Subject: 42 U rack cabinet with a perforated front door

We fit out small server rooms and need a 19-inch rack cabinet, 42 U to EIA-310, with a perforated front door. The door is the part people use every day. It has to let cooling air in, keep hands out, lock with a key and open with one hand. The rear needs the same airflow and access, and the sides must come off for cabling. We expect to take 3,000 a year.

The cabinets stand side by side on a nominal 600 mm pitch and take a nominal 800 mm of floor depth. A shut handle may stand up to 20 mm into the aisle. We roll them in empty through doorways 2,100 mm high; once standing, each carries 500 kg of equipment. The front and rear mounting rails must reach 600 mm apart and adjust in steps of 30 mm or less. Power leads with plugs up to 65 mm across come in from above or below.

The equipment gives off up to 5 kW, and its own fans may warm the air by 15 K. At least 60% of the perforated field must be open. A 12 mm test finger must not get in through the shut front.

Technicians take the front door off alone, without tools, while the rack is running, so it must weigh less than 10 kg. With nothing beside the cabinet it must open 180 degrees. Some sites want it hinged on the left.

People are rough with doors. Ours must take 300 N pressed down on the free edge when open, and a 100 N pull at any corner when locked, with no lasting bend. A 200 N sideways push at the top of the cabinet must not jam it. Doors and side panels must be bonded to the frame with 0.1 ohm at most. The rooms are dry and heated.

**Design reasoning**

**Air in, fingers out**

I start with the air, because it sets the face of the door. Carrying off 5 kW at 15 K takes 5,000 / (1.2 × 1,005 × 15) = 0.28 m³/s. The equipment's fans have little pressure to spare, so I want the field as large as the door allows.

Round holes are the obvious choice. With a 1.3 mm web, round holes of 6.3 mm leave 62% open, which is hardly above the target. An upright hexagon, 6.6 mm wide and 8.8 mm high, lets through almost the same rod but leaves 46.6 / (6.8 × 10.1) = 68%. I use 66 columns of 160 holes, which give 0.49 m² open and a speed through the holes of about 0.6 m/s. The thinnest web is 1.3 mm, just over the sheet thickness, so it can be punched.

The leaf is a folded steel tray, 595 × 1,868 × 19 mm, in 1.2 mm DC01 with welded corners. It weighs about 6.6 kg, and the complete door about 8.7 kg. A leaf of 1.5 mm would add a quarter of 6.6 kg and take the door past 10 kg. I therefore keep the thin sheet and put metal only where the loads are.

**A door that comes off by hand**

Plain lift-off hinges need no tools. But a door that can rise far enough to leave its pins can also be lifted off while locked, since a latch behind a post doesn't hold it down. I use sprung pins instead: 6 mm rod, bent to an L for the finger, one at the top and one at the bottom. Each runs in a nylon bush with a 5.2 mm bore length. The tip stands 9 mm out of the leaf and draws back 10 mm. The spring rate is about 0.95 N/mm, so the pin is held out with 11 N and fully drawn with 21 N. Only 1.5 mm is left between the leaf and the upper bush, so it can't leave the lower bush until the upper one is drawn and the door tilted out.

The pin axis lies 10 mm behind the door's face and 13 mm in front of the posts. At 180 degrees the face therefore clears the post by 3 mm. It meets the post's rounded corner at about 200.

With 300 N on the free edge, 587 mm from the axis, plus the door's own 85 N, the lower bush carries 385 N. The two pins share a couple of (300 × 587 + 85 × 290) / 1,873, about 110 N each. The 1.2 mm end flange is too thin for that alone, so a 2 mm plate doubles it at each pin and is welded to the side flange as well.

**One latch and a stiff edge**

A fixed handle within 20 mm of the door leaves too little room for fingers behind it. A lever that lies in a housing and springs out 30 degrees solves this, since its end rises about 55 mm. Shut, it stands 12 mm proud. The key frees a button, the button releases the lever, and a quarter turn swings a cam out from behind the post. The cam overlaps the post's flange by 10 mm. Two rubber buffers, 4.5 mm high in a 4 mm gap, keep the door from rattling.

Rods to the top and bottom would hold the corners too. They would have to run beside the handle, where only 6.5 mm is left between its bracket and the edge stiffening. I keep the single cam and spend the room on the edge: a full-height Z in 2 mm steel closes a box with the tray's side. This raises the edge's second moment of area from about 1,700 to 7,200 mm⁴. A 100 N pull at the bottom corner, 1,009 mm from the cam, still opens it by 100 × 1,009³ / (3 × 210,000 × 7,200), about 23 mm. That lets a finger in, so the rods must come after all, within the door's spare 1.3 kg; the handle has to move inward to make room, and the cam to grow. The hinge side gets a lighter Z in 1.2 mm, which stops short of the pins.

**Keeping the opening square**

When the cabinet leans sideways, the door's free corner drops by 587/1,940 of the sway. The 2 mm gap below the door is used up at 6.6 mm. Four folded sheet posts alone (about 15,500 mm⁴ each) would sway 9 mm under 200 N and jam it. So I put a closed frame of steel tube behind each door, with 40 × 30 × 2 uprights and 30 × 30 × 2 ties. Four uprights of about 56,000 mm⁴ sway about 2.6 mm if the ties are taken as stiff. The posts then mainly close the sides and give the latch its flange.

Six hat-section beams run between the frames. Square holes every 25 mm take cage nuts for the four rails, with three screws to a rail. The 500 kg is 4,905 N, or about 410 N a screw if evenly spread. Below, a folded member along each side of the base holds the castor screws, so that the 1.5 mm floor sheet is not left to carry the wheels alone.

**Making it**

Front and rear doors together come to 6,000 a year with 10,560 holes each, so a cluster punch on a turret press makes the field, and the sheet is levelled before folding. Posts, beams, rails, base and roof are punched and folded; stiffeners and side panels are laser cut and folded. Pin guides and hinge plates, at 12,000 a year each, are stamped. The handle housing is moulded in PA6-GF30 without slides, and its cross hole is drilled afterwards. Lever, spindle and button are zinc die castings, because they combine cored shapes with a few machined fits. Castors, locks, panel latches, bushes, cage nuts, grommets and earth fittings are bought.

The door is welded with its stiffeners, guides, plates and earth stud, then masked and powder coated. The handle is built on the bench and clamped in its cut-out by a rear bracket; the cam goes on last. For the cabinet, the end frames, castor members, posts, beams and roof are welded to the base and coated. Nuts, bushes, castors and rails follow, then the doors, the side panels and their earth leads.

**Check against the brief**

- Footprint: met nominally with the castors turned fore and aft, 600 mm over the roof and 800 mm over the door faces, before 0.07 mm of powder a side. Missed with a castor turned sideways: its wheel then stands out 10.5 mm and its brake pedal 30.5 mm. Castors 31 mm further in would cure it, but tipping would start at about 11 degrees; may they be turned by hand instead? The handle stands out 12 mm in front, the rear lock 1.5 mm behind.
- Doorway: met, 2,013 mm on castors, over the cable grommet.
- 42 U: met, as 42 × 44.45 = 1,867 mm fits the 1,869 mm rails, with 451.4 mm between the rails before coating where 450 is needed.
- Rails: met, up to 700 mm apart in 25 mm steps.
- Plugs: met, with 73 mm clear inside the grommet.
- Air: met by calculation, 68% open at front and rear, about 65% once coated.
- Test finger: met with the door at rest, as the holes pass a rod of only 6.3 mm and the gaps round the door are 4 mm at most. It is missed while someone pulls a locked corner, which opens more than 20 mm. That is the price of one latch, until the rods hold the corners.
- Lock: met. Once the key is turned, one hand works button, lever and door.
- Sides: partly met. The panels come off by hand once unlocked, but only where no cabinet stands beside them. May the inner panels of a row be left off from the start?
- Door removal: met as to tools. The weight is to be checked with the rods, as 8.7 kg is without them. The earth lead pulls off its tab.
- Opening: met, about 200 degrees when free. Beside another cabinet it stops a little past 100. There is no stay, and forcing it beyond its stop will bend it. A stay that catches it short of either stop, and unhooks by hand, must therefore be added.
- Left-hand hinging: partly met. The door turns upside down and the sockets are there, but the earth lead then needs another stud on the frame, to be welded near the top of the left front upright.
- 300 N on the open door: to be tested. I estimate under 175 MPa at the lower hinge corner, while DC01 may yield anywhere from 140 to 280. The leaf, hinge plates and pin guides of both doors must be HC260LA, which yields at 260 or more but is harder to punch.
- 100 N at a locked corner: to be tested. The edge sees about 150 MPa, more than the weakest DC01 takes; the rods relieve it. The rear door has no rods, and its corners are 934 mm from the lock. Its edge sees 150 × 934 / 1,009, about 139 MPa, so the lock stiles must be HC260LA too.
- 200 N sideways: to be tested, with 2.6 mm of sway worked against 6.6 allowed.
- 500 kg: to be tested on the first cabinet. The castors are rated for 300 kg each standing, but the base sheet and the beams are where I have doubts. The bending of both, round the castors and at the rail screws, must be worked out before that test.
- Earth bond: to be tested. The 6 mm² lead adds only about 3 milliohms a metre, so the contacts decide it.

An evenly loaded cabinet tips at about 13 degrees with the castors swivelled inward. Where heavy units slide out, it must be held to the floor by brackets, screwed from below into the M12 nuts in the base. The folded lip above the nuts leaves no room to put a bolt down through them.

**Loose corners, soft door steel and no stay**

The model that follows still has one latch, DC01 in both doors, no stay and no stud for left-hung doors. Rods, steel and stay hold up release; the stud holds up left-hung doors only.

design.py (build123d, millimetres) builds the pieces and their assembly, and ends with product, the parts list, where each made piece names the folder of its shop programs. Its other words: bodies: what moves as one, the first standing still; joins: how the copies of a body hold; joints: a tree, each at 0 in the pose drawn; flexible: thin and springy; stops: copies that meet at the end of a range; springs: their two ends; cables: drawn only; order: each copy with the way it comes from, and how far; show: about six seconds of the product at work; carries: the load of its use; yearly: how many are made in a year; spec: the ratings, loads, sizes and flows of such a product; turn: leaves its place by turning; tools: tool points with their payload. Part 1 of 2:

FILE: design.py
"""Perforated front door with swing handle, hung in its 42 U cabinet."""
from math import cos, radians, sin, tan

from build123d import *
from build123d.topology import SkipClean


# Sheet pieces lie with their outer face on z = 0, and the handle housing with the leaf's outer face there, z outward and y upward.
BEND_R = 2  # inside radius, or the thickness if that is more
DRAFT = 1
UP, DOWN = (Align.CENTER, Align.CENTER, Align.MIN), (Align.CENTER, Align.CENTER, Align.MAX)

# Door leaf
DOOR_W, DOOR_H, DOOR_D, DOOR_T = 595, 1868, 19, 1.2
DOOR_GAP, HEAD_GAP, CORNER_GAP = 4, 3.5, 0.3  # to the posts, to the top cover, between two flanges
COLUMNS, ROWS, COLUMN_PITCH, ROW_PITCH = 66, 160, 6.8, 10.1
HEX_W, HEX_FLAT, HEX_H = 6.6, 4, 8.8  # across corners, top flat, across flats
HEXAGON = [(HEX_W / 2, 0), (HEX_FLAT / 2, HEX_H / 2), (-HEX_FLAT / 2, HEX_H / 2),
           (-HEX_W / 2, 0), (-HEX_FLAT / 2, -HEX_H / 2), (HEX_FLAT / 2, -HEX_H / 2)]
RUN = 8  # holes in one repeat of a column
STIFFENER_L, STIFFENER_FOOT, STIFFENER_CROWN = 1560, 12, 11  # on the hinge side it leaves room for the pins
STILE_T, STILE_FOOT, STILE_CROWN, STILE_NOTCH = 2, 13, 16, (6, 184)  # on the lock side
BUFFER_D, BUFFER_H, BUFFER_X, BUFFER_Y = 8, 4.5, -289, 700
SWING = 200  # the leaf swings clear round the post, until its face meets the post's corner

# Spring hinge pins, measured inward from the leaf's top or bottom edge
PIN_D, PIN_X, PIN_DEEP, PIN_HOLE, SOCKET_D = 6, DOOR_W / 2 - 8, 10, 6.4, 7.5
BUSH_BORE, BUSH_D, BUSH_T, BUSH_L, BARB, SNAP_PLAY = 6.2, 12, 2, 3.2, 0.4, 0.2  # lines the socket; its flange carries the door
PIN_OUT, PIN_STROKE, PIN_SHANK, PIN_R, PIN_GRIP, PIN_CHAMFER = 9, 10, 74, 12, 14, 1
PLATE_W, PLATE_H, PLATE_T, PLATE_EDGE = 32, 15, 2, DOOR_W / 2 - DOOR_T - PIN_X  # doubles the flange, and ties it to the side
GUIDE_FROM, GUIDE_L, GUIDE_W, GUIDE_H, GUIDE_T, GUIDE_R, GUIDE_X, GUIDE_CORNER = 16, 46, 44, 17.5, 1.5, 1, 272.3, 2
GUIDE_Y, PLATE_Y = DOOR_H / 2 - GUIDE_FROM - GUIDE_L / 2, (DOOR_T - DOOR_H / 2, DOOR_H / 2 - DOOR_T - PLATE_T)
CROSS_D, CROSS_L = 2, 10
WASHER_D, WASHER_BORE, WASHER_T = 12, 6.4, 1.6
CROSS_AT = (GUIDE_FROM - PIN_STROKE - CROSS_D / 2, GUIDE_FROM + GUIDE_T + CROSS_D / 2)  # inner stop, spring seat
PIN_SPRING_FROM = GUIDE_FROM + GUIDE_T + CROSS_D + WASHER_T
PIN_SPRING = dict(wire=0.9, outer=8.5, active_coils=16, free_length=51,
                  fitted_length=GUIDE_FROM + GUIDE_L - GUIDE_T - PIN_SPRING_FROM)

# Earth bond: weld studs M6 with a contact flange, and leads of 6 mm2 that unplug at doors and panels
STUD_L, STUD_FLANGE_D, STUD_FLANGE_H, LEAD_D = 12, 13, 1, 4.4
TAG_W, TAG_T, TAG_L, BARREL_D, BARREL_BORE, BARREL_L = 10, 1.7, 18, 5.5, 3.8, 8
TAB_W, TAB_T, PLUG_L, PLUG_WALL, PLUG_PINCH = 6.3, 0.8, 7.5, 0.45, 0.15  # flat tab to DIN 46244
DOOR_STUD_X, PANEL_STUD, FRAME_STUD, MEMBER_STUD = 264.5, (150, 165), (268, 230), (-35, 60)  # all beside the equipment's way

# Handle housing, about its middle
HANDLE_X, HOUSING_W, HOUSING_L, HOUSING_H, WALL, SKIRT = 41 - DOOR_W / 2, 33, 184, 8, 2, 1.7
RECESS_W, RECESS_L, FLOOR_Z = 21.6, 171, -3
CUTOUT_W, CUTOUT_L, WELL_Z = 26.4, 175.5, -18
SEAL_T, SEAL_ROOM, HOUSING_R = 3, 2.5, 2.5  # the seal takes up the scatter of bracket and bosses
BOSS_Y, BOSS_D, BOSS_Z, PILOT_D = (40, -20), 7.4, -14, 2.8
BRACKET_W, BRACKET_L, BRACKET_T, BRACKET_HOLE = 32.5, 76, 1.5, 4

# Lever, about its pivot
SPINDLE_Y, PIVOT_Z = (RECESS_L - RECESS_W) / 2, 6.5
LEVER_W, LEVER_L, LEVER_H, LEVER_EDGE, LIFT = 20, 110, 5.5, 3, 30
HUB_H, HEEL_R, FORK_ROOM, TOE_W, TOE_L, LEVER_WALL, NECK = 3.5, 9, 12, 8, 3.5, 1.5, 5
OVERTRAVEL = 1  # the shut lever can be pushed in this much further, so the button always drops over its toe
PIVOT_D, PIVOT_HOLE, PRESS_HOLE, HOUSING_HOLE, LEVER_PIN_L, BUTTON_PIN_L = 3, 3.1, 2.98, 2.9, 20, 24
COIL_WIRE, COIL_R, COIL_PITCH, COIL_TURNS, COIL_LEGS = 0.8, 2.6, 0.9, 4.25, (16, 6)

# Spindle and cam; the drive is the trade's 8 mm square
COLLAR_D, SHANK_D, SHANK_PLAY, SQUARE, SQUARE_PLAY = 18, 12, 0.3, 8, 0.1
FORK_W, FORK_L, FORK_GAP, FORK_R = 11.5, 10.4, 5.2, 3.2
COLLAR_Z = -6.7  # the lever's heel lands here
JOURNAL_Z, RING_CORD, RING_ROOM = -13, 2, 1.6
STOP_Z, STOP_D, STOP_T, TOOTH_W, TOOTH_R = JOURNAL_Z - RING_ROOM, 16, 3, 5, 12.3
CAM_W, CAM_T, CAM_REACH, CAM_KNEE, CAM_CRANK, CAM_Z = 19, 3, 36, 12, 35, STOP_Z - STOP_T
CAM_BEVEL, CAM_BEVEL_L, CAM_SLOPE = 6, 12, 15  # lead-in along each side of the tip
SPINDLE_END, CAM_SCREW_D, CAM_SCREW_L, TAP_DEPTH, DRILL_DEPTH = CAM_Z - CAM_T + 0.6, 5, 12, 12, 13.5
CAM_WASHER_T, CAM_LOCK_T = 1, 1.2

# Push button and its cylinder
BUTTON_L, BUTTON_T, BUTTON_PRESS = 45, 3.3, 10
BUTTON_TOP, BUTTON_Z = SPINDLE_Y - LEVER_L - 1.5, PIVOT_Z + 0.2
LUG_W, LUG_T, ROCK_Z, PEG_D, PEG_H = 8, 3, -13, 4.2, 3
ROCK_Y, PEG_Y, CYLINDER_Y = BUTTON_TOP - LUG_W / 2, BUTTON_TOP - 18, BUTTON_TOP - BUTTON_L + LEVER_W / 2
LAND = 20  # from the button's pin to the far edge of its stop
LAND_Z = ROCK_Z + (BUTTON_Z - ROCK_Z) / cos(radians(BUTTON_PRESS)) - LAND * tan(radians(BUTTON_PRESS))
BUTTON_SPRING = dict(wire=0.6, outer=6, active_coils=11, free_length=32, fitted_length=BUTTON_Z - WELL_Z)
CYLINDER = dict(d=12, flats=10.5, head=15, head_h=1.5, plug=8.5, nut=14, grip=13, cam=10, cam_w=7)
CYLINDER_Z = BUTTON_Z + BUTTON_T - CYLINDER["head_h"]
LOCK_CAM_T, LOCK_NUT_T = 2, 2.5

# Cabinet
TOP_W, DEPTH, CABINET_T = 600, 800, 1.5
WIDTH = TOP_W - 2 * CABINET_T  # over posts and side panels
CASTOR_H, CASTOR_X, CASTOR_Y, CASTOR_PLATE, CASTOR_HOLES, CASTOR_T = 70, WIDTH / 2 - 36, 305, 60, 48, 2
WHEEL_D, WHEEL_W, TRAIL, AXLE_D, RACE_D, RACE_H = 50, 26, 23, 6, 40, 8
PEDAL_L, PEDAL_AT, PEDAL_PRESS = 52, (0, -16, -14), 22
FOOT_Y, FOOT_D, FOOT_HOLE = 384, 12, 16  # threads M12 for the levelling feet or floor bolts of the site
BASE_W, BASE_H, BASE_SIDE, LIP = WIDTH - 2 * CABINET_T, 38, 35.5, 25
MEMBER_W, MEMBER_H, MEMBER_T = 72, 28, 2  # along each side of the base, over the castors
TOP_FACE, TOP_SIDE, TOP_CHAMFER = 30, 43, 14
VENT_W, VENT_L, VENT_PITCH, VENT_FROM, BASE_VENTS, TOP_VENTS = 4, 22, 7, 8, 73, 50
ENTRY_L, ENTRY_W, ENTRY_Y, GROMMET_LIP, GROMMET_T = 300, 76, 292, 4, 1.5  # behind the rear rails, for a 32 A plug to IEC 60309
DOOR_Z = CASTOR_H + BASE_H + BUSH_T + DOOR_H / 2
ROOF_Z = DOOR_Z + DOOR_H / 2 + HEAD_GAP + TOP_FACE
GRIP = DOOR_D + DOOR_GAP + CABINET_T  # from an outer face to the face that a cam bears on
PANEL_W, PANEL_H, PANEL_SEAM, PANEL_TILT = 440, ROOF_Z - TOP_SIDE - 2 - CASTOR_H, 1, 1
POST_FRONT = DEPTH / 2 - DOOR_D - DOOR_GAP
POST_W, POST_L = POST_FRONT - PANEL_W / 2 - PANEL_SEAM, ROOF_Z - CABINET_T - BEND_R - CASTOR_H
POST_FLANGE, POST_D, POST_LIP = 16, GRIP - CABINET_T, 18
PANEL_D, HOOK_FROM, HOOK_L = POST_D - CABINET_T - 0.2, 4.5, 12
LOCK = dict(d=19, flats=16, head=34, head_h=1.5, plug=13, nut=22, grip=25, cam=40, cam_w=16)
LOCK_Z, REAR_LOCK_X, LOCK_LAP = CASTOR_H + PANEL_H - 36, 47 - DOOR_W / 2, 8
LATCH_L, LATCH_W, LATCH_H, LATCH_Z, LATCH_X, LATCH_THROW = 68, 30, 1.5, CASTOR_H + PANEL_H - 260, PANEL_W / 2 - 36, 8
LATCH_BOX, BOLT_W, BOLT_T, BOLT_DEEP = (52, 25, 16), 14, 4, 11.5

# Two welded end frames of tube stand behind the doors, and take the side load
UPRIGHT_W, TUBE, TUBE_T, TUBE_R, FRAME_SETBACK, VENT_HOLE = 40, 30, 2, 3, 30, 4
FRAME_W, FRAME_H, FRAME_Y = WIDTH - 2 * CABINET_T, ROOF_Z - CASTOR_H - 2 * CABINET_T, DEPTH / 2 - FRAME_SETBACK - TUBE / 2
UPRIGHT_L, TIE_L = FRAME_H - 0.5, FRAME_W - 2 * UPRIGHT_W  # the upright ends under the roof's bend
BEAM_L, BEAM_CROWN, BEAM_BRIM, BEAM_D = 2 * FRAME_Y - TUBE, 30, 14, 20  # from frame to frame
BEAM_REACH = LOCK_Z - LOCK["cam"] + LOCK_LAP - BEAM_BRIM - BEAM_CROWN / 2 - DOOR_Z
BEAM_Y = (-BEAM_REACH, 85, BEAM_REACH)  # from the door's middle
SCREW_D, SCREW_HOLE, RAIL_SCREW_L, CASTOR_SCREW_L, WELD_NUT_H = 6, 6.6, 12, 16, 5

# Mounting rails to EIA-310: square holes of 9.5 once coated, in columns 465.1 apart, 450 clear at least
UNITS, U, U_HOLES, CAGE, RAIL_COLUMNS, RAIL_CLEAR = 42, 44.45, (-15.875, 0, 15.875), 9.6, 465.1, 451.4
RAIL_L, RAIL_T, RAIL_LEG, RAIL_SCREW, RAIL_SLOT = 1869, 2, 45, 25, (19, 9)
RAIL_STEP, RAIL_STEPS, RAIL_X = 25, 27, WIDTH / 2 - POST_D - BEAM_D
RAIL_SETBACKS = 50, 150  # the front rails lap the uprights, which shuts the way round them; the rear ones leave room for cables
CAGE_NUT, CAGE_WING, CAGE_T = (12.5, 11.5, 5.5), 6.5, 0.45


def bend_r(t):
    return max(BEND_R, t)


def bend(t):
    """How far a square bend reaches in from the outer faces."""
    return bend_r(t) + t


def folded(plane, points, t, length, radius=None):
    """A strip folded along its middle line."""
    with BuildPart() as strip:
        with BuildSketch(plane):
            with BuildLine():
                FilletPolyline(*points, radius=(radius or bend_r(t)) + t / 2)
            trace(line_width=t)
        extrude(amount=length / 2, both=True)
    return strip.part


def mirrored(half):
    return [(-x, y) for x, y in half[::-1]] + half


def channel(plane, width, depth, t, length, radius=None):
    return folded(plane, mirrored([((width - t) / 2, -t / 2), ((width - t) / 2, -depth)]), t, length, radius)


def ring(outer, bore, height):
    with BuildPart() as part:
        Cylinder(outer / 2, height, align=UP)
        Hole(bore / 2)
    return part.part


def behind(z):
    """A sketch plane that looks into the door."""
    return Plane((0, 0, z), x_dir=(-1, 0, 0), z_dir=(0, 0, -1))


def lock_hole(lock):
    with BuildSketch() as hole:
        Circle(lock["d"] / 2 + 0.1)
        Rectangle(2 * lock["d"], lock["flats"] + 0.2, mode=Mode.INTERSECT)
    return hole.sketch


# ---------------------------------------------------------------- door
def door_tray():
    """Its four corners are TIG welded and dressed."""
    with BuildPart() as tray:
        add(channel(Plane.XZ, DOOR_W, DOOR_D, DOOR_T, DOOR_H))
        with GridLocations(0, DOOR_H, 1, 2):  # corner reliefs
            Box(DOOR_W, 2 * bend(DOOR_T), bend(DOOR_T), align=DOWN, mode=Mode.SUBTRACT)
        add(channel(Plane.YZ, DOOR_H, DOOR_D, DOOR_T, DOOR_W - 2 * bend(DOOR_T)))
        with Locations((0, 0, -DOOR_D)), GridLocations(0, DOOR_H - DOOR_T, 1, 2):  # the end flanges reach to the sides
            Box(DOOR_W - 2 * (DOOR_T + CORNER_GAP), DOOR_T, DOOR_D - bend(DOOR_T), align=UP)
        with Locations(Location((PIN_X, 0, -PIN_DEEP), (90, 0, 0))):
            Hole(PIN_HOLE / 2)
    return tray.part


def leaf_frame():
    with BuildPart() as frame:
        add(door_tray())
        with Locations((HANDLE_X, 0)):
            Box(CUTOUT_W, CUTOUT_L, DOOR_T, align=DOWN, mode=Mode.SUBTRACT)
    return frame.part


def perforated(frame):
    """The field of holes in a door, patterned from a short run of one column."""
    columns = [Pos((i - (COLUMNS - 1) / 2) * COLUMN_PITCH, (i % 2 - 0.5) * ROW_PITCH / 2) for i in range(COLUMNS)]
    with BuildPart() as border:
        add(frame)
        with Locations(*columns):
            Box(COLUMN_PITCH, ROWS * ROW_PITCH, DOOR_T, align=DOWN, mode=Mode.SUBTRACT)
    holes = [place * Wire.make_polygon(HEXAGON) for place in GridLocations(0, ROW_PITCH, 1, RUN)]
    run = Solid.extrude(Face(Wire.make_rect(COLUMN_PITCH, RUN * ROW_PITCH), holes), (0, 0, -DOOR_T))
    steps = GridLocations(0, RUN * ROW_PITCH, 1, ROWS // RUN).locations
    with SkipClean():
        return border.part.fuse(*[column * step * run for column in columns for step in steps], glue=True)


def make_leaf():
    return perforated(leaf_frame())


def zed(t, crown, foot, length):
    """It closes a box with the door's edge: the crown's edge, on x = 0, is stitch welded to the flange, and the foot spot welded to the face."""
    low = t / 2 + DOOR_T - DOOR_D
    return folded(Plane.XZ, [(0, -t / 2), (-crown, -t / 2), (-crown, low), (-crown - foot, low)], t, length)


def make_stiffener():
    return zed(DOOR_T, STIFFENER_CROWN, STIFFENER_FOOT, STIFFENER_L)


def make_lock_stile():
    with BuildPart() as stile:
        add(zed(STILE_T, STILE_CROWN, STILE_FOOT, DOOR_H - 2 * bend(DOOR_T)))
        with Locations((-STILE_CROWN - STILE_FOOT, 0, DOOR_T - DOOR_D)):  # the foot is narrower at the handle
            Box(2 * STILE_NOTCH[0], STILE_NOTCH[1], STILE_T, align=UP, mode=Mode.SUBTRACT)
    return stile.part


def make_hinge_plate():
    """The pin's hole at the origin."""
    with BuildPart() as plate:
        with BuildSketch():
            with Locations((PLATE_EDGE - PLATE_W / 2, PIN_DEEP - bend(DOOR_T) - PLATE_H / 2)):
                RectangleRounded(PLATE_W, PLATE_H, 1)
            Circle(PIN_HOLE / 2, mode=Mode.SUBTRACT)
        extrude(amount=-PLATE_T)
    return plate.part


def make_pin_guide():
    with BuildPart() as guide:
        add(channel(Plane.YZ, GUIDE_L, GUIDE_H, GUIDE_T, GUIDE_W, GUIDE_R))
        fillet(guide.edges().filter_by(Axis.Y).group_by(Axis.Z)[0], GUIDE_CORNER)
        with Locations(Location((PIN_X - GUIDE_X, 0, DOOR_T - PIN_DEEP), (90, 0, 0))):
            Hole(PIN_HOLE / 2)
    return guide.part


def make_hinge_pin():
    """Its tip on z = 0, the finger grip toward -x."""
    knee = PIN_SHANK + PIN_R
    with BuildPart() as pin:
        with BuildLine(Plane.XZ):
            FilletPolyline((0, 0), (0, knee), (-PIN_R - PIN_GRIP, knee), radius=PIN_R)
        with BuildSketch():
            Circle(PIN_D / 2)
        sweep()
        chamfer([end.edge() for end in pin.faces().filter_by(GeomType.PLANE)], PIN_CHAMFER)
        with Locations(*[Location((0, 0, PIN_OUT + s), (0, 90, 0)) for s in CROSS_AT]):
            Cylinder(CROSS_D / 2, CROSS_L, mode=Mode.SUBTRACT)
    return pin.part


def coil_spring(spring):
    return ring(spring["outer"], spring["outer"] - 2 * spring["wire"], spring["fitted_length"])


def make_pin_spring():
    return coil_spring(PIN_SPRING)


# ---------------------------------------------------------------- swing handle
def recess_outline(z, wall=0):
    """The recess at the height z, or the outside of its wall."""
    grown = 2 * (wall - (HOUSING_H - z) * tan(radians(DRAFT)))
    with BuildSketch() as outline:
        SlotOverall(RECESS_L + grown, RECESS_W + grown, rotation=90)
    return outline.sketch


def well(wall, floor):
    """The deep end of the recess, behind the button."""
    with BuildPart() as part:
        with BuildSketch(behind(FLOOR_Z)):
            add(recess_outline(FLOOR_Z, wall))
            split(bisect_by=Plane.XZ.offset(0.1 - BUTTON_TOP - wall))
        extrude(amount=FLOOR_Z - floor, taper=DRAFT)
    return part.part

def housing_moulding():
    back, face = FLOOR_Z - WALL, TOOTH_W / 2 - 0.15
    with BuildPart() as housing:
        with BuildSketch(Plane.XY.offset(SEAL_ROOM)):
            RectangleRounded(HOUSING_W, HOUSING_L, HOUSING_R)
        extrude(amount=HOUSING_H - SEAL_ROOM, taper=3)
        fillet(housing.edges().group_by(Axis.Z)[-1], 1.2)
        with BuildSketch(Plane.XY.offset(SEAL_ROOM)):  # cored from behind
            RectangleRounded(HOUSING_W - 2 * SKIRT, HOUSING_L - 2 * SKIRT, 1)
        extrude(amount=HOUSING_H - WALL - SEAL_ROOM, taper=2, mode=Mode.SUBTRACT)
        with BuildSketch(behind(HOUSING_H - WALL)):
            add(recess_outline(HOUSING_H - WALL, WALL))
        extrude(amount=HOUSING_H - WALL - back, taper=DRAFT)
        add(well(WALL, WELL_Z - WALL))
        for half in (0, 180):  # two arched stops, each of which ends the quarter turn both ways
            with BuildSketch(behind(back) * Location((0, SPINDLE_Y), half)):
                with Locations((face, face)):
                    Rectangle(TOOTH_R, TOOTH_R, align=Align.MIN)
                Circle(TOOTH_R + 0.2, mode=Mode.INTERSECT)
                with BuildSketch(mode=Mode.PRIVATE) as pocket:
                    with Locations((face + 1.2 * WALL, face + 1.2 * WALL)):
                        Rectangle(TOOTH_R, TOOTH_R, align=Align.MIN)
                    Circle(TOOTH_R - 0.8 * WALL, mode=Mode.INTERSECT)
                add(pocket.sketch, mode=Mode.SUBTRACT)
                Circle(STOP_D / 2 - 0.4, mode=Mode.SUBTRACT)
            extrude(amount=back - CAM_Z - 0.4, taper=DRAFT)
        with Locations((0, SPINDLE_Y, JOURNAL_Z)):
            Cylinder(STOP_D / 2 + 0.3, DOOR_D, align=DOWN, mode=Mode.SUBTRACT)
        with BuildSketch(behind(back)):  # spindle bearing
            with Locations((0, SPINDLE_Y)):
                Circle(SHANK_D / 2 + WALL + SHANK_PLAY)
        extrude(amount=back - JOURNAL_Z, taper=DRAFT)
        with BuildSketch(behind(back)):  # screw bosses
            with Locations(*[(0, y) for y in BOSS_Y]):
                Circle(BOSS_D / 2)
        extrude(amount=back - BOSS_Z, taper=DRAFT)
        with Locations(*[(0, y, FLOOR_Z - 0.8 * WALL) for y in BOSS_Y]):
            Cylinder(PILOT_D / 2, DOOR_D, align=DOWN, mode=Mode.SUBTRACT)
        with BuildSketch(behind(HOUSING_H)):
            add(recess_outline(HOUSING_H))
        extrude(amount=HOUSING_H - FLOOR_Z, taper=DRAFT, mode=Mode.SUBTRACT)
        add(well(0, WELL_Z), mode=Mode.SUBTRACT)
        with BuildSketch(behind(FLOOR_Z)):
            with Locations((0, SPINDLE_Y)):
                Circle((SHANK_D + SHANK_PLAY) / 2)
        extrude(amount=FLOOR_Z - JOURNAL_Z, taper=DRAFT, mode=Mode.SUBTRACT)
        with BuildSketch(Plane.XY.offset(WELL_Z)):  # the locked cylinder's cam stands on this rib
            with Locations((0, CYLINDER_Y + CYLINDER["cam"] - WALL)):
                Rectangle(RECESS_W + WALL, WALL + 0.2)
        extrude(amount=CYLINDER_Z - CYLINDER["grip"] - LOCK_CAM_T - 0.4 - WELL_Z, taper=DRAFT)
        with BuildSketch(Plane.XY.offset(WELL_Z)):  # the pressed button lands on these ribs
            with Locations((0, ROCK_Y - LAND + WALL / 2)), GridLocations(RECESS_W - WALL, 0, 2, 1):
                Rectangle(1.8 * WALL, WALL + 2 * (LAND_Z - WELL_Z) * tan(radians(DRAFT)))
        extrude(amount=LAND_Z - WELL_Z, taper=DRAFT)
        with Locations((0, PEG_Y, WELL_Z)):
            Cone(PEG_D / 2, PEG_D / 2 - 0.3, PEG_H, align=UP)
    return housing.part


def make_housing():
    with BuildPart() as housing:
        add(housing_moulding())
        with Locations(Location((0, ROCK_Y, ROCK_Z), (0, 90, 0))):
            Hole(HOUSING_HOLE / 2)
    return housing.part


def make_seal():
    with BuildPart() as seal:
        with BuildSketch():
            RectangleRounded(HOUSING_W, HOUSING_L, HOUSING_R)
            RectangleRounded(CUTOUT_W, CUTOUT_L, 1, mode=Mode.SUBTRACT)
        extrude(amount=SEAL_T)
    return seal.part


def make_bracket():
    with BuildPart() as bracket:
        add(channel(Plane.XZ, BRACKET_W, BRACKET_T - BOSS_Z - DOOR_T, BRACKET_T, BRACKET_L))
        with GridLocations(0, BOSS_Y[0] - BOSS_Y[1], 1, 2):
            Hole(BRACKET_HOLE / 2)
    return bracket.part


def lever_casting():
    deep = PIVOT_Z - FLOOR_Z - OVERTRAVEL
    with BuildPart() as lever:
        with BuildSketch():
            Circle(LEVER_W / 2)
            Rectangle(LEVER_W, LEVER_L, align=(Align.CENTER, Align.MAX))
        extrude(amount=LEVER_H, taper=2 * DRAFT)
        fillet(lever.edges().group_by(Axis.Z)[-1].sort_by(Axis.Y)[1:], LEVER_EDGE)
        with BuildSketch(behind(0)):  # the grip
            with Locations((0, -NECK)):
                Rectangle(LEVER_W, LEVER_L - NECK, align=(Align.CENTER, Align.MAX))
        extrude(amount=deep, taper=DRAFT)
        with Locations(Location((0, -NECK), (LIFT - 2, 0, 0))):  # the neck slopes, to pass over the housing's rim
            Box(2 * LEVER_W, LEVER_L / 2, LEVER_W, align=(Align.CENTER, Align.MAX, Align.MAX), mode=Mode.SUBTRACT)
        Cone(HEEL_R, LEVER_W / 2, HUB_H, align=DOWN)
        with Locations(Rot(LIFT, 0, 0) * Pos(0, 0, COLLAR_Z)):  # the heel's land
            Box(LEVER_W, LEVER_W, HUB_H, align=DOWN, mode=Mode.SUBTRACT)
        for z, toe, w in ((0, TOE_L, TOE_W), (-2 * TOE_L, -0.5, TOE_W - 1)):  # toe, with its slam ramp
            with BuildSketch(Plane.XY.offset(z)):
                with Locations((0, 1 - LEVER_L)):
                    Rectangle(w, toe + 1, align=(Align.CENTER, Align.MAX))
        loft(ruled=True)
        with BuildSketch(Plane.XY.offset(-deep)):  # cored from behind
            with Locations((0, WALL - LEVER_L)):
                RectangleRounded(LEVER_W - 2 * LEVER_WALL, LEVER_L - WALL - LEVER_W / 2, 2, align=(Align.CENTER, Align.MIN))
        extrude(amount=deep + COIL_R + COIL_WIRE / 2, taper=2 * DRAFT, mode=Mode.SUBTRACT)
        fillet(lever.edges(Select.LAST).group_by(Axis.Z)[-1], 0.8)
        with BuildSketch(Plane.XY.offset(-HUB_H)):  # room for fork and spring
            with Locations((0, HEEL_R - WALL)):
                RectangleRounded(FORK_ROOM, LEVER_W, 2.5, align=(Align.CENTER, Align.MAX))
        extrude(amount=HUB_H + LEVER_H - WALL, taper=2 * DRAFT, mode=Mode.SUBTRACT)
    return lever.part


def make_lever():
    with BuildPart() as lever:
        add(lever_casting())
        with Locations(Rot(0, 90, 0)):
            Hole(PIVOT_HOLE / 2)
    return lever.part


def spindle_casting():
    seat, shoulder, end = FLOOR_Z - PIVOT_Z, STOP_Z - PIVOT_Z, SPINDLE_END - PIVOT_Z
    with BuildPart() as spindle:
        with BuildSketch(Plane.XY.offset(COLLAR_Z)):
            with Locations((0, FORK_R + 0.3)):
                RectangleRounded(FORK_W, FORK_L, 1.5, align=(Align.CENTER, Align.MAX))
        extrude(amount=FORK_R - COLLAR_Z, taper=DRAFT)
        with BuildSketch(Plane.YZ):  # the ears widen toward the grip
            with BuildLine():
                nose = CenterArc((0, 0), FORK_R, 0, 135)
                Polyline(nose @ 1, (-FORK_L - 1.5, COLLAR_Z), (FORK_R + 1, COLLAR_Z), nose @ 0)
            make_face()
        extrude(amount=FORK_W, both=True, mode=Mode.INTERSECT)
        with BuildSketch(behind(FORK_R)):
            Rectangle(FORK_GAP + 0.3, COLLAR_D)
        extrude(amount=FORK_R - COLLAR_Z, taper=1.5 * DRAFT, mode=Mode.SUBTRACT)
        with BuildSketch(Plane.XY.offset(COLLAR_Z)):  # the spring's short leg bears on this web
            with Locations((0, COIL_R + COIL_WIRE / 2 - 0.05)):
                Rectangle(FORK_GAP + WALL, 1.1, align=(Align.CENTER, Align.MIN))
        extrude(amount=3, taper=2 * DRAFT)
        for z, to, section in ((COLLAR_Z, seat, COLLAR_D), (seat, shoulder, SHANK_D)):
            with BuildSketch(behind(z)):
                Circle(section / 2)
            extrude(amount=z - to, taper=DRAFT)
        with BuildSketch(behind(shoulder)):
            RectangleRounded(SQUARE, SQUARE, 0.8)
        extrude(amount=shoulder - end, taper=DRAFT)
        with BuildSketch(Plane.XY.offset(end)):  # cored lead for the tap drill
            Circle(0.4 * CAM_SCREW_D)
        extrude(amount=DRILL_DEPTH + 1, taper=1.5 * DRAFT, mode=Mode.SUBTRACT)
    return spindle.part


def make_spindle():
    with BuildPart() as spindle:
        add(spindle_casting())
        with Locations(Rot(0, 90, 0)):
            Hole(PRESS_HOLE / 2)
        with Locations((0, 0, SPINDLE_END - PIVOT_Z)):
            Cylinder(CAM_SCREW_D / 2, TAP_DEPTH, align=UP, mode=Mode.SUBTRACT)
            Cylinder(0.42 * CAM_SCREW_D, DRILL_DEPTH, align=UP, mode=Mode.SUBTRACT)
    return spindle.part


def make_lever_spring():
    """Wound about z; the long leg lies under the lever, the short one on the spindle."""
    height = COIL_TURNS * COIL_PITCH
    with BuildPart() as spring:
        with BuildLine():
            coil = Helix(COIL_PITCH, height, COIL_R, center=(0, 0, -height / 2))
            leg = Line(coil @ 0 - (0, COIL_LEGS[0]), coil @ 0)
            Line(coil @ 1, coil @ 1 - (COIL_LEGS[1], 0))
        with BuildSketch(Plane(leg @ 0, z_dir=leg % 0)):
            Circle(COIL_WIRE / 2)
        sweep()
    return spring.part


def make_stop_washer():
    with BuildPart() as washer:
        with BuildSketch():
            Circle(STOP_D / 2)
            RectangleRounded(2 * TOOTH_R, TOOTH_W, 0.8)
            RectangleRounded(SQUARE + SQUARE_PLAY, SQUARE + SQUARE_PLAY, 0.8, mode=Mode.SUBTRACT)
        extrude(amount=-STOP_T)
    return washer.part


def cam_blank():
    crank = GRIP + CAM_Z
    run = crank / tan(radians(CAM_CRANK))
    with BuildPart() as cam:
        add(folded(Plane.XZ, [(CAM_W / 2, -CAM_T / 2), (-CAM_KNEE, -CAM_T / 2), (-CAM_KNEE - run, -crank - CAM_T / 2),
                              (-CAM_REACH, -crank - CAM_T / 2)], CAM_T, CAM_W))
        fillet(cam.edges().filter_by(Axis.Z).group_by(Axis.X)[-1], CAM_W / 2 - 1)
        fillet(cam.edges().filter_by(Axis.Z).group_by(Axis.X)[0], CAM_T)
        with BuildSketch():
            RectangleRounded(SQUARE + SQUARE_PLAY, SQUARE + SQUARE_PLAY, 0.8)
        extrude(amount=-CAM_T, mode=Mode.SUBTRACT)
    return cam.part


def make_cam():
    with BuildPart() as cam:
        add(cam_blank())
        for side in (-1, 1):  # sloped edges draw the door in against its buffers
            with Locations(Location((CAM_BEVEL_L - CAM_REACH, side * (CAM_W / 2 - CAM_BEVEL), -GRIP - CAM_Z), (-side * CAM_SLOPE, 0, 0))):
                Box(CAM_REACH, CAM_W, CAM_T, align=(Align.MAX, Align.CENTER, Align.MIN), mode=Mode.SUBTRACT)
    return cam.part


def button_casting():
    with BuildPart() as button:
        with BuildSketch(Plane.XY.offset(BUTTON_Z)):
            with Locations((0, CYLINDER_Y)):
                Circle(LEVER_W / 2)
                Rectangle(LEVER_W, BUTTON_TOP - CYLINDER_Y, align=(Align.CENTER, Align.MIN))
        extrude(amount=BUTTON_T, taper=2 * DRAFT)
        fillet(button.edges().group_by(Axis.Z)[-1], 1)
        with BuildSketch(behind(BUTTON_Z)):  # lugs; their upper edges are the stop against the housing
            with Locations((0, ROCK_Y)), GridLocations(LEVER_W - LUG_T, 0, 2, 1):
                Rectangle(LUG_T, LUG_W)
        extrude(amount=BUTTON_Z - ROCK_Z + LUG_W / 2 - 0.4, taper=DRAFT)
        fillet(button.edges().filter_by(Axis.X).group_by(Axis.Z)[0], LUG_W / 2 - 0.5)
        with Locations((0, PEG_Y, BUTTON_Z)):
            Cone(PEG_D / 2 - 0.3, PEG_D / 2, PEG_H, align=DOWN)
        with Locations((0, CYLINDER_Y, CYLINDER_Z)):
            Cone(CYLINDER["head"] / 2 + 0.1, CYLINDER["head"] / 2 + 0.3, BUTTON_T, align=UP, mode=Mode.SUBTRACT)
        with BuildSketch(Plane((0, CYLINDER_Y, CYLINDER_Z), x_dir=(0, 1, 0))):
            add(lock_hole(CYLINDER))
        extrude(amount=-BUTTON_T, mode=Mode.SUBTRACT)
    return button.part


def make_button():
    with BuildPart() as button:
        add(button_casting())
        with Locations(Location((0, ROCK_Y, ROCK_Z), (0, 90, 0))):
            Hole(PIVOT_HOLE / 2)
    return button.part


def make_button_spring():
    return coil_spring(BUTTON_SPRING)


# ---------------------------------------------------------------- cabinet
def pan_cutouts(lip):
    """Hinge sockets in both lips, for either hand of door, and the cable entry."""
    with BuildPart() as cutouts:
        with Locations((0, 0, -lip)), GridLocations(2 * PIN_X, DEPTH - 2 * PIN_DEEP, 2, 2):
            Cylinder(SOCKET_D / 2, CABINET_T, align=UP)
        with Locations((0, ENTRY_Y)):
            Box(ENTRY_L, ENTRY_W, CABINET_T, align=DOWN)
    return cutouts.part


def make_base():
    edge, lip = (DEPTH - CABINET_T) / 2, CABINET_T / 2 - BASE_H
    with BuildPart() as base:
        add(folded(Plane.YZ, mirrored([(edge, -CABINET_T / 2), (edge, lip), (DEPTH / 2 - LIP, lip)]), CABINET_T, BASE_W))
        with GridLocations(BASE_W, 0, 2, 1):  # corner reliefs
            Box(2 * bend(CABINET_T), DEPTH, bend(CABINET_T), align=DOWN, mode=Mode.SUBTRACT)
        add(channel(Plane.XZ, BASE_W, BASE_SIDE, CABINET_T, DEPTH - 2 * bend(CABINET_T)))
        with GridLocations(BASE_W, 2 * FRAME_Y, 2, 2):  # the uprights stand in these notches, against the posts
            Box(2 * bend(CABINET_T), TUBE + 1, BASE_SIDE, align=DOWN, mode=Mode.SUBTRACT)
        with Locations((0, 0, -VENT_FROM)), GridLocations(VENT_PITCH, 0, BASE_VENTS, 1):
            Box(VENT_W, DEPTH, VENT_L, align=DOWN, mode=Mode.SUBTRACT)
        add(pan_cutouts(BASE_H), mode=Mode.SUBTRACT)
        with GridLocations(2 * CASTOR_X, 2 * CASTOR_Y, 2, 2), GridLocations(CASTOR_HOLES, CASTOR_HOLES, 2, 2):
            Hole(SCREW_HOLE / 2)
        with GridLocations(2 * CASTOR_X, 2 * FOOT_Y, 2, 2):
            Cylinder(FOOT_HOLE / 2, CABINET_T, align=DOWN, mode=Mode.SUBTRACT)
    return base.part


def make_castor_member():
    """An angle whose free edge, on x = 0, lies at the base's side wall."""
    t = MEMBER_T
    with BuildPart() as member:
        add(folded(Plane.XZ, [(0, -t / 2), (MEMBER_W - t / 2, -t / 2), (MEMBER_W - t / 2, -MEMBER_H)], t, BEAM_L))
        with Locations((BASE_W / 2 - bend(CABINET_T) - CASTOR_X, 0)), GridLocations(0, 2 * CASTOR_Y, 1, 2):
            with GridLocations(CASTOR_HOLES, CASTOR_HOLES, 2, 2):
                Hole(SCREW_HOLE / 2)
    return member.part


def tube(width, length):
    with BuildPart() as part:
        with BuildSketch():
            RectangleRounded(width, TUBE, TUBE_R)
            offset(amount=-TUBE_T, mode=Mode.SUBTRACT)
        extrude(amount=length)
    return part.part


def make_upright():
    return tube(UPRIGHT_W, UPRIGHT_L)


def make_tie():
    """Sill or header of an end frame."""
    with BuildPart() as tie:
        add(tube(TUBE, TIE_L))
        with Locations(Location((0, TUBE / 2, TIE_L / 2), (-90, 0, 0))):  # vents it for welding and curing
            Hole(VENT_HOLE / 2, TUBE / 2)
    return tie.part


def make_top_cover():
    t, end = CABINET_T, DEPTH / 2
    corner = TOP_CHAMFER + t / 2 * tan(radians(22.5))  # of the middle line
    roof = end - TOP_CHAMFER - bend(t) * tan(radians(22.5))
    with BuildPart() as cover:
        add(folded(Plane.YZ, mirrored([(end - corner, -t / 2), (end - t / 2, -corner), (end - t / 2, t / 2 - TOP_FACE),
                                       (end - LIP, t / 2 - TOP_FACE)]), t, TOP_W - 2 * bend(t)))
        add(channel(Plane.XZ, TOP_W, TOP_FACE, t, 2 * roof))
        for x in (-TOP_W / 2, TOP_W / 2 - t):  # the sides close the ends, and step up over the doors
            with BuildSketch(Plane.YZ.offset(x)):
                Polygon(*mirrored([(POST_FRONT - bend(t), -TOP_SIDE), (POST_FRONT - bend(t), -TOP_FACE), (end, -TOP_FACE), (end, -TOP_CHAMFER),
                                   (end - TOP_CHAMFER + bend(t), -bend(t))]), align=None)
            extrude(amount=t)
        with Locations((0, 0, -VENT_FROM)), GridLocations(0, VENT_PITCH, 1, TOP_VENTS):
            Box(TOP_W, VENT_W, VENT_L, align=DOWN, mode=Mode.SUBTRACT)
        add(pan_cutouts(TOP_FACE), mode=Mode.SUBTRACT)
    return cover.part


def make_lock_post():
    """Its foot on y = 0; the flanges stand between the lips that carry the hinge pins."""
    t, clear = CABINET_T, ROOF_Z - TOP_FACE - CASTOR_H - BASE_H
    with BuildPart() as post:
        with Locations((0, BASE_H + clear / 2)):
            add(folded(Plane.XZ, [(-t / 2, -POST_FLANGE), (-t / 2, -t / 2), (t / 2 - POST_W, -t / 2), (t / 2 - POST_W, t / 2 - POST_D),
                                  (-POST_W - POST_LIP, t / 2 - POST_D)], t, clear))
        with Locations((-POST_W / 2, POST_L / 2)):  # laps for the spot welds to base and top cover
            Box(POST_W - 2 * bend(t), POST_L, t, align=DOWN)
        with Locations((-POST_W, LATCH_Z - CASTOR_H, -BOLT_DEEP)):
            Box(2 * t, BOLT_W + 2, BOLT_T + 1, mode=Mode.SUBTRACT)
    return post.part


def make_hinge_post():
    return mirror(make_lock_post(), Plane.YZ)


def make_beam():
    t, wall = CABINET_T, (BEAM_CROWN - CABINET_T) / 2
    with BuildPart() as beam:
        add(folded(Plane.XZ, mirrored([(wall, -t / 2), (wall, t / 2 - BEAM_D), (BEAM_CROWN / 2 + BEAM_BRIM, t / 2 - BEAM_D)]), t, BEAM_L))
        with GridLocations(0, RAIL_STEP, 1, RAIL_STEPS):
            Box(CAGE, CAGE, t, align=DOWN, mode=Mode.SUBTRACT)
    return beam.part


def make_rail():
    t = RAIL_T
    with BuildPart() as rail:
        add(folded(Plane.XZ, [(RAIL_X - RAIL_CLEAR / 2, -t / 2), (t / 2, -t / 2), (t / 2, -RAIL_LEG)], t, RAIL_L))
        with Locations(*[(RAIL_X - RAIL_COLUMNS / 2, y) for y in U_HOLES]), GridLocations(0, U, 1, UNITS):
            Box(CAGE, CAGE, t, align=DOWN, mode=Mode.SUBTRACT)
        with Locations(*[Location((0, y, -RAIL_SCREW), (0, 90, 0)) for y in (*BEAM_Y, -BEAM_Y[1])]):
            Box(*RAIL_SLOT, 2 * t, mode=Mode.SUBTRACT)
    return rail.part


def make_side_panel():
    """Its lower edge on y = 0."""
    t = DOOR_T
    with BuildPart() as panel:
        with Locations((0, PANEL_H / 2)):
            add(channel(Plane.XZ, PANEL_W, PANEL_D, t, PANEL_H))
        with Locations((0, PANEL_H)):  # corner reliefs
            Box(PANEL_W, 2 * bend(t), bend(t), align=DOWN, mode=Mode.SUBTRACT)
        add(folded(Plane.YZ, [(PANEL_H / 2, -t / 2), (PANEL_H - t / 2, -t / 2), (PANEL_H - t / 2, -PANEL_D)], t, PANEL_W - 2 * bend(t)))
        with GridLocations(PANEL_W, 0, 2, 1):  # the flanges stand on the base's wall, and hook behind it
            Box(2 * bend(t), 2 * BASE_SIDE, HOOK_FROM, align=DOWN, mode=Mode.SUBTRACT)
            Box(2 * bend(t), 2 * (BASE_SIDE - HOOK_L), PANEL_D, align=DOWN, mode=Mode.SUBTRACT)
        with Locations((0, LATCH_Z - CASTOR_H)):
            with GridLocations(2 * LATCH_X, 0, 2, 1):
                Box(*LATCH_BOX, align=DOWN, mode=Mode.SUBTRACT)
            with GridLocations(PANEL_W, 0, 2, 1):
                Box(PANEL_W - 2 * LATCH_X, BOLT_W + 2, BOLT_DEEP + BOLT_T, align=DOWN, mode=Mode.SUBTRACT)
        with BuildSketch(Plane((0, LOCK_Z - CASTOR_H, 0))):
            add(lock_hole(LOCK))
        extrude(amount=-t, mode=Mode.SUBTRACT)
    return panel.part

def rear_frame():
    with BuildPart() as frame:
        add(door_tray())
        with BuildSketch(Plane((REAR_LOCK_X, 0, 0))):
            add(lock_hole(LOCK))
        extrude(amount=-DOOR_T, mode=Mode.SUBTRACT)
    return frame.part


def make_rear_door():
    return perforated(rear_frame())


# ---------------------------------------------------------------- bought parts
def pan_screw(d, length, head, height):
    with BuildPart() as screw:
        Cylinder(head / 2, height, align=UP)
        fillet(screw.edges().group_by(Axis.Z)[-1], 0.55 * height)
        with Locations((0, 0, height)), PolarLocations(0, 2, angular_range=180):
            Box(head / 2, d / 5, height / 2, align=DOWN, mode=Mode.SUBTRACT)
        Cylinder(d / 2, length, align=DOWN)
    return screw.part


def nut(d, flats, height, flange=0):
    with BuildPart() as part:
        with BuildSketch():
            RegularPolygon(flats / 2, 6, major_radius=False)
        extrude(amount=height)
        if flange:
            Cylinder(flange / 2, height / 5, align=UP)
        Hole(d / 2)
    return part.part


def make_weld_nut():
    with BuildPart() as part:
        Box(10, 10, WELD_NUT_H, align=UP)
        Hole(SCREW_D / 2)
    return part.part


def dowel(d, length):
    with BuildPart() as pin:
        Cylinder(d / 2, length, align=UP)
        chamfer(pin.edges().filter_by(GeomType.CIRCLE), d / 10)
    return pin.part


def make_stud():
    with BuildPart() as stud:
        Cylinder(STUD_FLANGE_D / 2, STUD_FLANGE_H, align=UP)
        Cylinder(SCREW_D / 2, STUD_L, align=UP)
    return stud.part


def barrel(end):
    return Location((end, 0, BARREL_D / 2), (0, -90, 0)) * ring(BARREL_D, BARREL_BORE, BARREL_L)


def make_terminal():
    with BuildPart() as terminal:
        with BuildSketch():
            Circle(TAG_W / 2)
            Rectangle(TAG_L - BARREL_L + 1, BARREL_D - 1, align=(Align.MIN, Align.CENTER))
            Circle(WASHER_BORE / 2, mode=Mode.SUBTRACT)
        extrude(amount=TAG_T)
        add(barrel(TAG_L))
    return terminal.part


def make_tab():
    with BuildPart() as tab:
        with BuildSketch():
            Circle(WASHER_D / 2)
            Rectangle(TAG_L, TAB_W, align=(Align.MIN, Align.CENTER))
            Circle(WASHER_BORE / 2, mode=Mode.SUBTRACT)
        extrude(amount=TAB_T)
    return tab.part


def make_receptacle():
    """In the coordinates of its tab, which it pinches."""
    with BuildPart() as receptacle:
        with Locations((TAG_L - PLUG_L, 0, -PLUG_WALL)):
            Box(PLUG_L + 2, TAB_W + 2 * PLUG_WALL, TAB_T + 2 * PLUG_WALL, align=(Align.MIN, Align.CENTER, Align.MIN))
        Box(2 * TAG_L + 1, TAB_W, TAB_T - PLUG_PINCH, align=UP, mode=Mode.SUBTRACT)
        add(barrel(TAG_L + 1 + BARREL_L))
    return receptacle.part


def flange_bolt(d, length, flats, height, flange):
    with BuildPart() as bolt:
        add(nut(d, flats, height, flange))
        with Locations((0, 0, height)):
            Cylinder(d / 2, height + length, align=DOWN)
    return bolt.part


def make_cage_nut():
    """It lies behind a sheet under z = 0, and its two wings hook over the square hole's edges."""
    wing = CAGE / 2 - SNAP_PLAY / 2
    with BuildPart() as cage:
        with Locations((0, 0, -CABINET_T)):
            Box(*CAGE_NUT, align=DOWN)
            Hole(SCREW_D / 2)
        with BuildSketch(Plane.YZ):
            hook = Polygon((wing - CAGE_T, -CABINET_T), (wing, -CABINET_T), (wing, SNAP_PLAY), (wing + BARB + SNAP_PLAY, SNAP_PLAY),
                           (wing, SNAP_PLAY + CAGE_T), (wing - CAGE_T, SNAP_PLAY + CAGE_T), align=None)
            mirror(hook, Plane.YZ)
        extrude(amount=CAGE_WING / 2, both=True)
    return cage.part


def make_rivet_nut():  # before its neck is folded behind the sheet
    with BuildPart() as part:
        add(ring(23, FOOT_D, 2))
        add(Pos(0, 0, -23) * ring(FOOT_HOLE, FOOT_D, 23))
    return part.part


def make_bush():
    """Its flange lies on a sheet under z = 0, and its slit barb snaps behind."""
    bore, neck, catch = BUSH_BORE / 2, SOCKET_D / 2, -CABINET_T - SNAP_PLAY
    with BuildPart() as bush:
        with BuildSketch(Plane.XZ):
            Polygon((bore, BUSH_T), (BUSH_D / 2, BUSH_T), (BUSH_D / 2, 0), (neck, 0), (neck, catch), (neck + BARB, catch),
                    (neck - SNAP_PLAY, -BUSH_L), (bore, -BUSH_L), align=None)
        revolve()
        with PolarLocations(0, 2, 45, 180):
            Box(BUSH_D, 1, BUSH_L, align=DOWN, mode=Mode.SUBTRACT)
    return bush.part


def make_grommet():
    """Its groove holds a sheet that lies under z = 0."""
    with BuildPart() as grommet:
        with Locations((0, 0, -CABINET_T / 2)):
            Box(ENTRY_L + 2 * GROMMET_LIP, ENTRY_W + 2 * GROMMET_LIP, CABINET_T + 2 * GROMMET_T)
            Box(2 * ENTRY_L, 2 * ENTRY_W, CABINET_T, mode=Mode.SUBTRACT)
            Box(ENTRY_L, ENTRY_W, CABINET_T)
            Box(ENTRY_L - 2 * GROMMET_T, ENTRY_W - 2 * GROMMET_T, ENTRY_W, mode=Mode.SUBTRACT)
    return grommet.part


def lock_barrel(lock):
    with BuildPart() as body:
        Cylinder(lock["d"] / 2, lock["grip"] - 0.2, align=DOWN)
        Box(lock["d"], lock["flats"], 2 * lock["grip"], mode=Mode.INTERSECT)
        Cylinder(lock["head"] / 2, lock["head_h"], align=UP)
        chamfer(body.edges().group_by(Axis.Z)[-1], 0.4 * lock["head_h"])
        Hole(lock["plug"] / 2 + 0.05)
    return body.part


def lock_plug(lock):
    """Its cam points to +x."""
    with BuildPart() as plug:
        with Locations((0, 0, lock["head_h"])):
            Cylinder(lock["plug"] / 2, lock["head_h"] + lock["grip"], align=DOWN)
            Box(0.6 * lock["plug"], 1.8, lock["grip"], align=DOWN, mode=Mode.SUBTRACT)  # keyway
        with BuildSketch(Plane.XY.offset(-lock["grip"])):
            Circle(lock["plug"] / 2 + 0.5)
            with Locations((lock["cam"] / 2, 0)):
                RectangleRounded(lock["cam"], lock["cam_w"], 3)
        extrude(amount=-LOCK_CAM_T)
        with Locations((0, 0, -lock["grip"])):  # the cam's screw
            Cylinder(lock["plug"] / 3, 2 * LOCK_CAM_T, align=DOWN)
    return plug.part


def make_latch_body():
    length, width, deep = LATCH_BOX
    with BuildPart() as body:
        with BuildSketch():
            RectangleRounded(LATCH_L, LATCH_W, 2)
        extrude(amount=LATCH_H, taper=20)
        Box(length - 2 * SNAP_PLAY, width - 2 * SNAP_PLAY, deep, align=DOWN)
        with BuildSketch(Plane.YZ):  # barbs
            Polygon(*mirrored([(width / 2 - SNAP_PLAY, -5), (width / 2 + 0.5, -DOOR_T - SNAP_PLAY)]), align=None)
        extrude(amount=length / 6, both=True)
        Box(length - 2 * WALL, width - 2 * WALL, deep, align=DOWN, mode=Mode.SUBTRACT)
        Box(length - 4 * WALL, width - 3 * WALL, WALL, align=UP, mode=Mode.SUBTRACT)
        with Locations((length / 2, 0, BOLT_T / 2 + 0.2 - BOLT_DEEP)):
            Box(3 * WALL, BOLT_W + 0.4, deep, align=DOWN, mode=Mode.SUBTRACT)
    return body.part


def make_latch_slide():
    length, width, deep = LATCH_BOX
    with BuildPart() as slide:
        with Locations((LATCH_THROW / 2, 0, -0.2)):
            Box(length - 2 * WALL - LATCH_THROW, width - 2 * WALL - 0.4, deep - WALL - 0.4, align=DOWN)
        with Locations((LATCH_THROW, 0)):  # finger cup
            Box(length / 2, width - 4 * WALL, deep - 3 * WALL, align=DOWN, mode=Mode.SUBTRACT)
        with Locations((-LATCH_THROW - 1, 0, 0.3)), GridLocations(2 * WALL, 0, 2, 1):  # grip ribs
            Box(WALL, width - 4 * WALL, WALL)
        with Locations((length / 2 - WALL, 0, -BOLT_DEEP)):
            Box(PANEL_W / 2 - LATCH_X - length / 2 + LATCH_THROW, BOLT_W, BOLT_T, align=(Align.MIN, Align.CENTER, Align.CENTER))
    return slide.part


AXLE = Location((0, -TRAIL, WHEEL_D / 2 - CASTOR_H), (0, 90, 0))
PEDAL = Location(PEDAL_AT, (0, 90, 0))


def make_castor_plate():
    with BuildPart() as plate:
        with BuildSketch():
            RectangleRounded(CASTOR_PLATE, CASTOR_PLATE, 5)
            with GridLocations(CASTOR_HOLES, CASTOR_HOLES, 2, 2):
                Circle(SCREW_HOLE / 2, mode=Mode.SUBTRACT)
        extrude(amount=-CASTOR_T)
        Cylinder(RACE_D / 2, CASTOR_T + RACE_H / 2, align=DOWN)
        Cylinder(AXLE_D, 2 * CASTOR_T + RACE_H, align=DOWN)  # king pin
        with Locations((0, 0, -2 * CASTOR_T - RACE_H)):
            Cylinder(AXLE_D + CASTOR_T, CASTOR_T, align=DOWN)
    return plate.part


def make_castor_fork():
    crown, gap = -CASTOR_T - RACE_H, WHEEL_W + 1
    with BuildPart() as fork:
        with BuildSketch(Plane.YZ):
            with Locations((AXLE.position.Y, AXLE.position.Z)):
                Circle(1.3 * AXLE_D)
            with Locations((0, crown - RACE_H / 2)):
                Rectangle(RACE_D, RACE_H)
            make_hull()
        extrude(amount=gap / 2 + CASTOR_T, both=True)
        with Locations((0, 0, crown - CASTOR_T + 0.1)):
            Box(gap, 2 * WHEEL_D, CASTOR_H, align=DOWN, mode=Mode.SUBTRACT)
        with Locations((0, 0, crown)):
            Cylinder(RACE_D / 2, RACE_H / 2, align=UP)
            Hole(AXLE_D + 0.1)
        with Locations(AXLE):
            Cylinder(AXLE_D / 2, gap + 4 * CASTOR_T)
        with Locations(PEDAL):
            Hole(CASTOR_T / 2 + 0.1)
    return fork.part


def make_castor_pedal():
    with BuildPart() as pedal:
        with Locations(PEDAL_AT):
            Box(WHEEL_W, PEDAL_L, CASTOR_T, align=(Align.CENTER, Align.MAX, Align.CENTER))
        fillet(pedal.edges().filter_by(Axis.Z).group_by(Axis.Y)[0], AXLE_D)
        with Locations(PEDAL):
            Cylinder(CASTOR_T / 2, WHEEL_W + 3 * CASTOR_T)
    return pedal.part


def make_castor_wheel():
    with BuildPart() as wheel:
        with Locations(AXLE):
            Cylinder(WHEEL_D / 2, WHEEL_W)
            fillet(wheel.edges().filter_by(GeomType.CIRCLE), 4)
            Hole(AXLE_D / 2 + 0.1)
    return wheel.part


# ---------------------------------------------------------------- places
HALVES = [Rot(0, 0, 0), Rot(0, 0, 180)]  # front and rear, left and right, or upright and upside down
FLIP, ACROSS = Rot(0, 180, 0), Rot(0, 90, 0)
DOORS = FRONT, REAR = [half * Location((0, -DEPTH / 2, DOOR_Z), (90, 0, 0)) for half in HALVES]
SIDES = [half * Plane((-WIDTH / 2, 0, 0), x_dir=(0, -1, 0), z_dir=(-1, 0, 0)).location for half in HALVES]
HINGES = [door * Location((PIN_X, end * DOOR_H / 2, -PIN_DEEP), (end * 90, 0, 0)) for door in DOORS for end in (-1, 1)]
EDGES = [[door * half * Location((DOOR_W / 2 - DOOR_T, 0, -DOOR_D), (180, 0, 0)) for door in DOORS] for half in HALVES]  # hinge side, lock side
SOCKETS = [hinge * Pos(0, 0, -gap) for hinge, gap in zip(HINGES, (BUSH_T, HEAD_GAP) * 2)]
FRAMES = [half * Pos(0, -FRAME_Y, CASTOR_H + CABINET_T) for half in HALVES]
MEMBERS = [half * Pos(BASE_W / 2 - bend(CABINET_T), 0, CASTOR_H + CABINET_T) for half in HALVES[::-1]]
BEAMS = [side * Pos(0, DOOR_Z + y, -POST_D - BEAM_D) * FLIP * Rot(0, 0, 90) for side in SIDES for y in BEAM_Y]
PANS = [Pos(0, 0, CASTOR_H) * FLIP, Pos(0, 0, ROOF_Z)]
TABS = [*[door * Pos(DOOR_STUD_X, -GUIDE_Y, -DOOR_T - GUIDE_T) * FLIP for door in DOORS],
        *[side * Pos(*PANEL_STUD, -DOOR_T) * FLIP * Rot(0, 0, -90) for side in SIDES]]
TAGS = [*[door * Location((FRAME_STUD[0], FRAME_STUD[1] - DOOR_Z, -FRAME_SETBACK), 90) for door in DOORS],
        *[member * Location((MEMBER_STUD[0], -MEMBER_STUD[1], MEMBER_T), 90) for member in MEMBERS]]
STUDS = [*TABS, *TAGS, MEMBERS[0] * Pos(MEMBER_STUD[0], -3 * MEMBER_STUD[1], MEMBER_T)]  # the last takes the building's earth
HANDLE = FRONT * Pos(HANDLE_X, 0)
SPINDLE = HANDLE * Pos(0, SPINDLE_Y)
PIVOT = SPINDLE * Pos(0, 0, PIVOT_Z)
COIL = PIVOT * Plane((0, 0, 0), x_dir=(0, 0, 1), z_dir=(-1, 0, 0)).location
ROCKER = HANDLE * Pos(0, ROCK_Y, ROCK_Z)
KEYHOLE = HANDLE * Location((0, CYLINDER_Y, CYLINDER_Z), 90)
LOCKS = [*[side * Location((0, LOCK_Z), 180) for side in SIDES], REAR * Location((REAR_LOCK_X, 0), 180)]
LATCHES = [side * Pos(0, LATCH_Z) * half * Pos(LATCH_X, 0) for side in SIDES for half in HALVES]
RAILS = [door * half * Pos(-RAIL_X, 0, -setback) for door, setback in zip(DOORS, RAIL_SETBACKS) for half in HALVES]
RAIL_SEATS = [door * Pos(x * RAIL_X, y, -setback - RAIL_SCREW) * Rot(0, -90 * x, 0) * Rot(0, 0, 90)
              for door, setback in zip(DOORS, RAIL_SETBACKS) for x in (1, -1) for y in BEAM_Y]
CASTORS = [Pos(0, 0, CASTOR_H) * place for place in GridLocations(2 * CASTOR_X, 2 * CASTOR_Y, 2, 2)]
CASTOR_BOLTS = [place * hole for place in CASTORS for hole in GridLocations(CASTOR_HOLES, CASTOR_HOLES, 2, 2)]

if __name__ == "__main__":
    stiffener, stile, guide, pin, pin_spring = make_stiffener(), make_lock_stile(), make_pin_guide(), make_hinge_pin(), make_pin_spring()
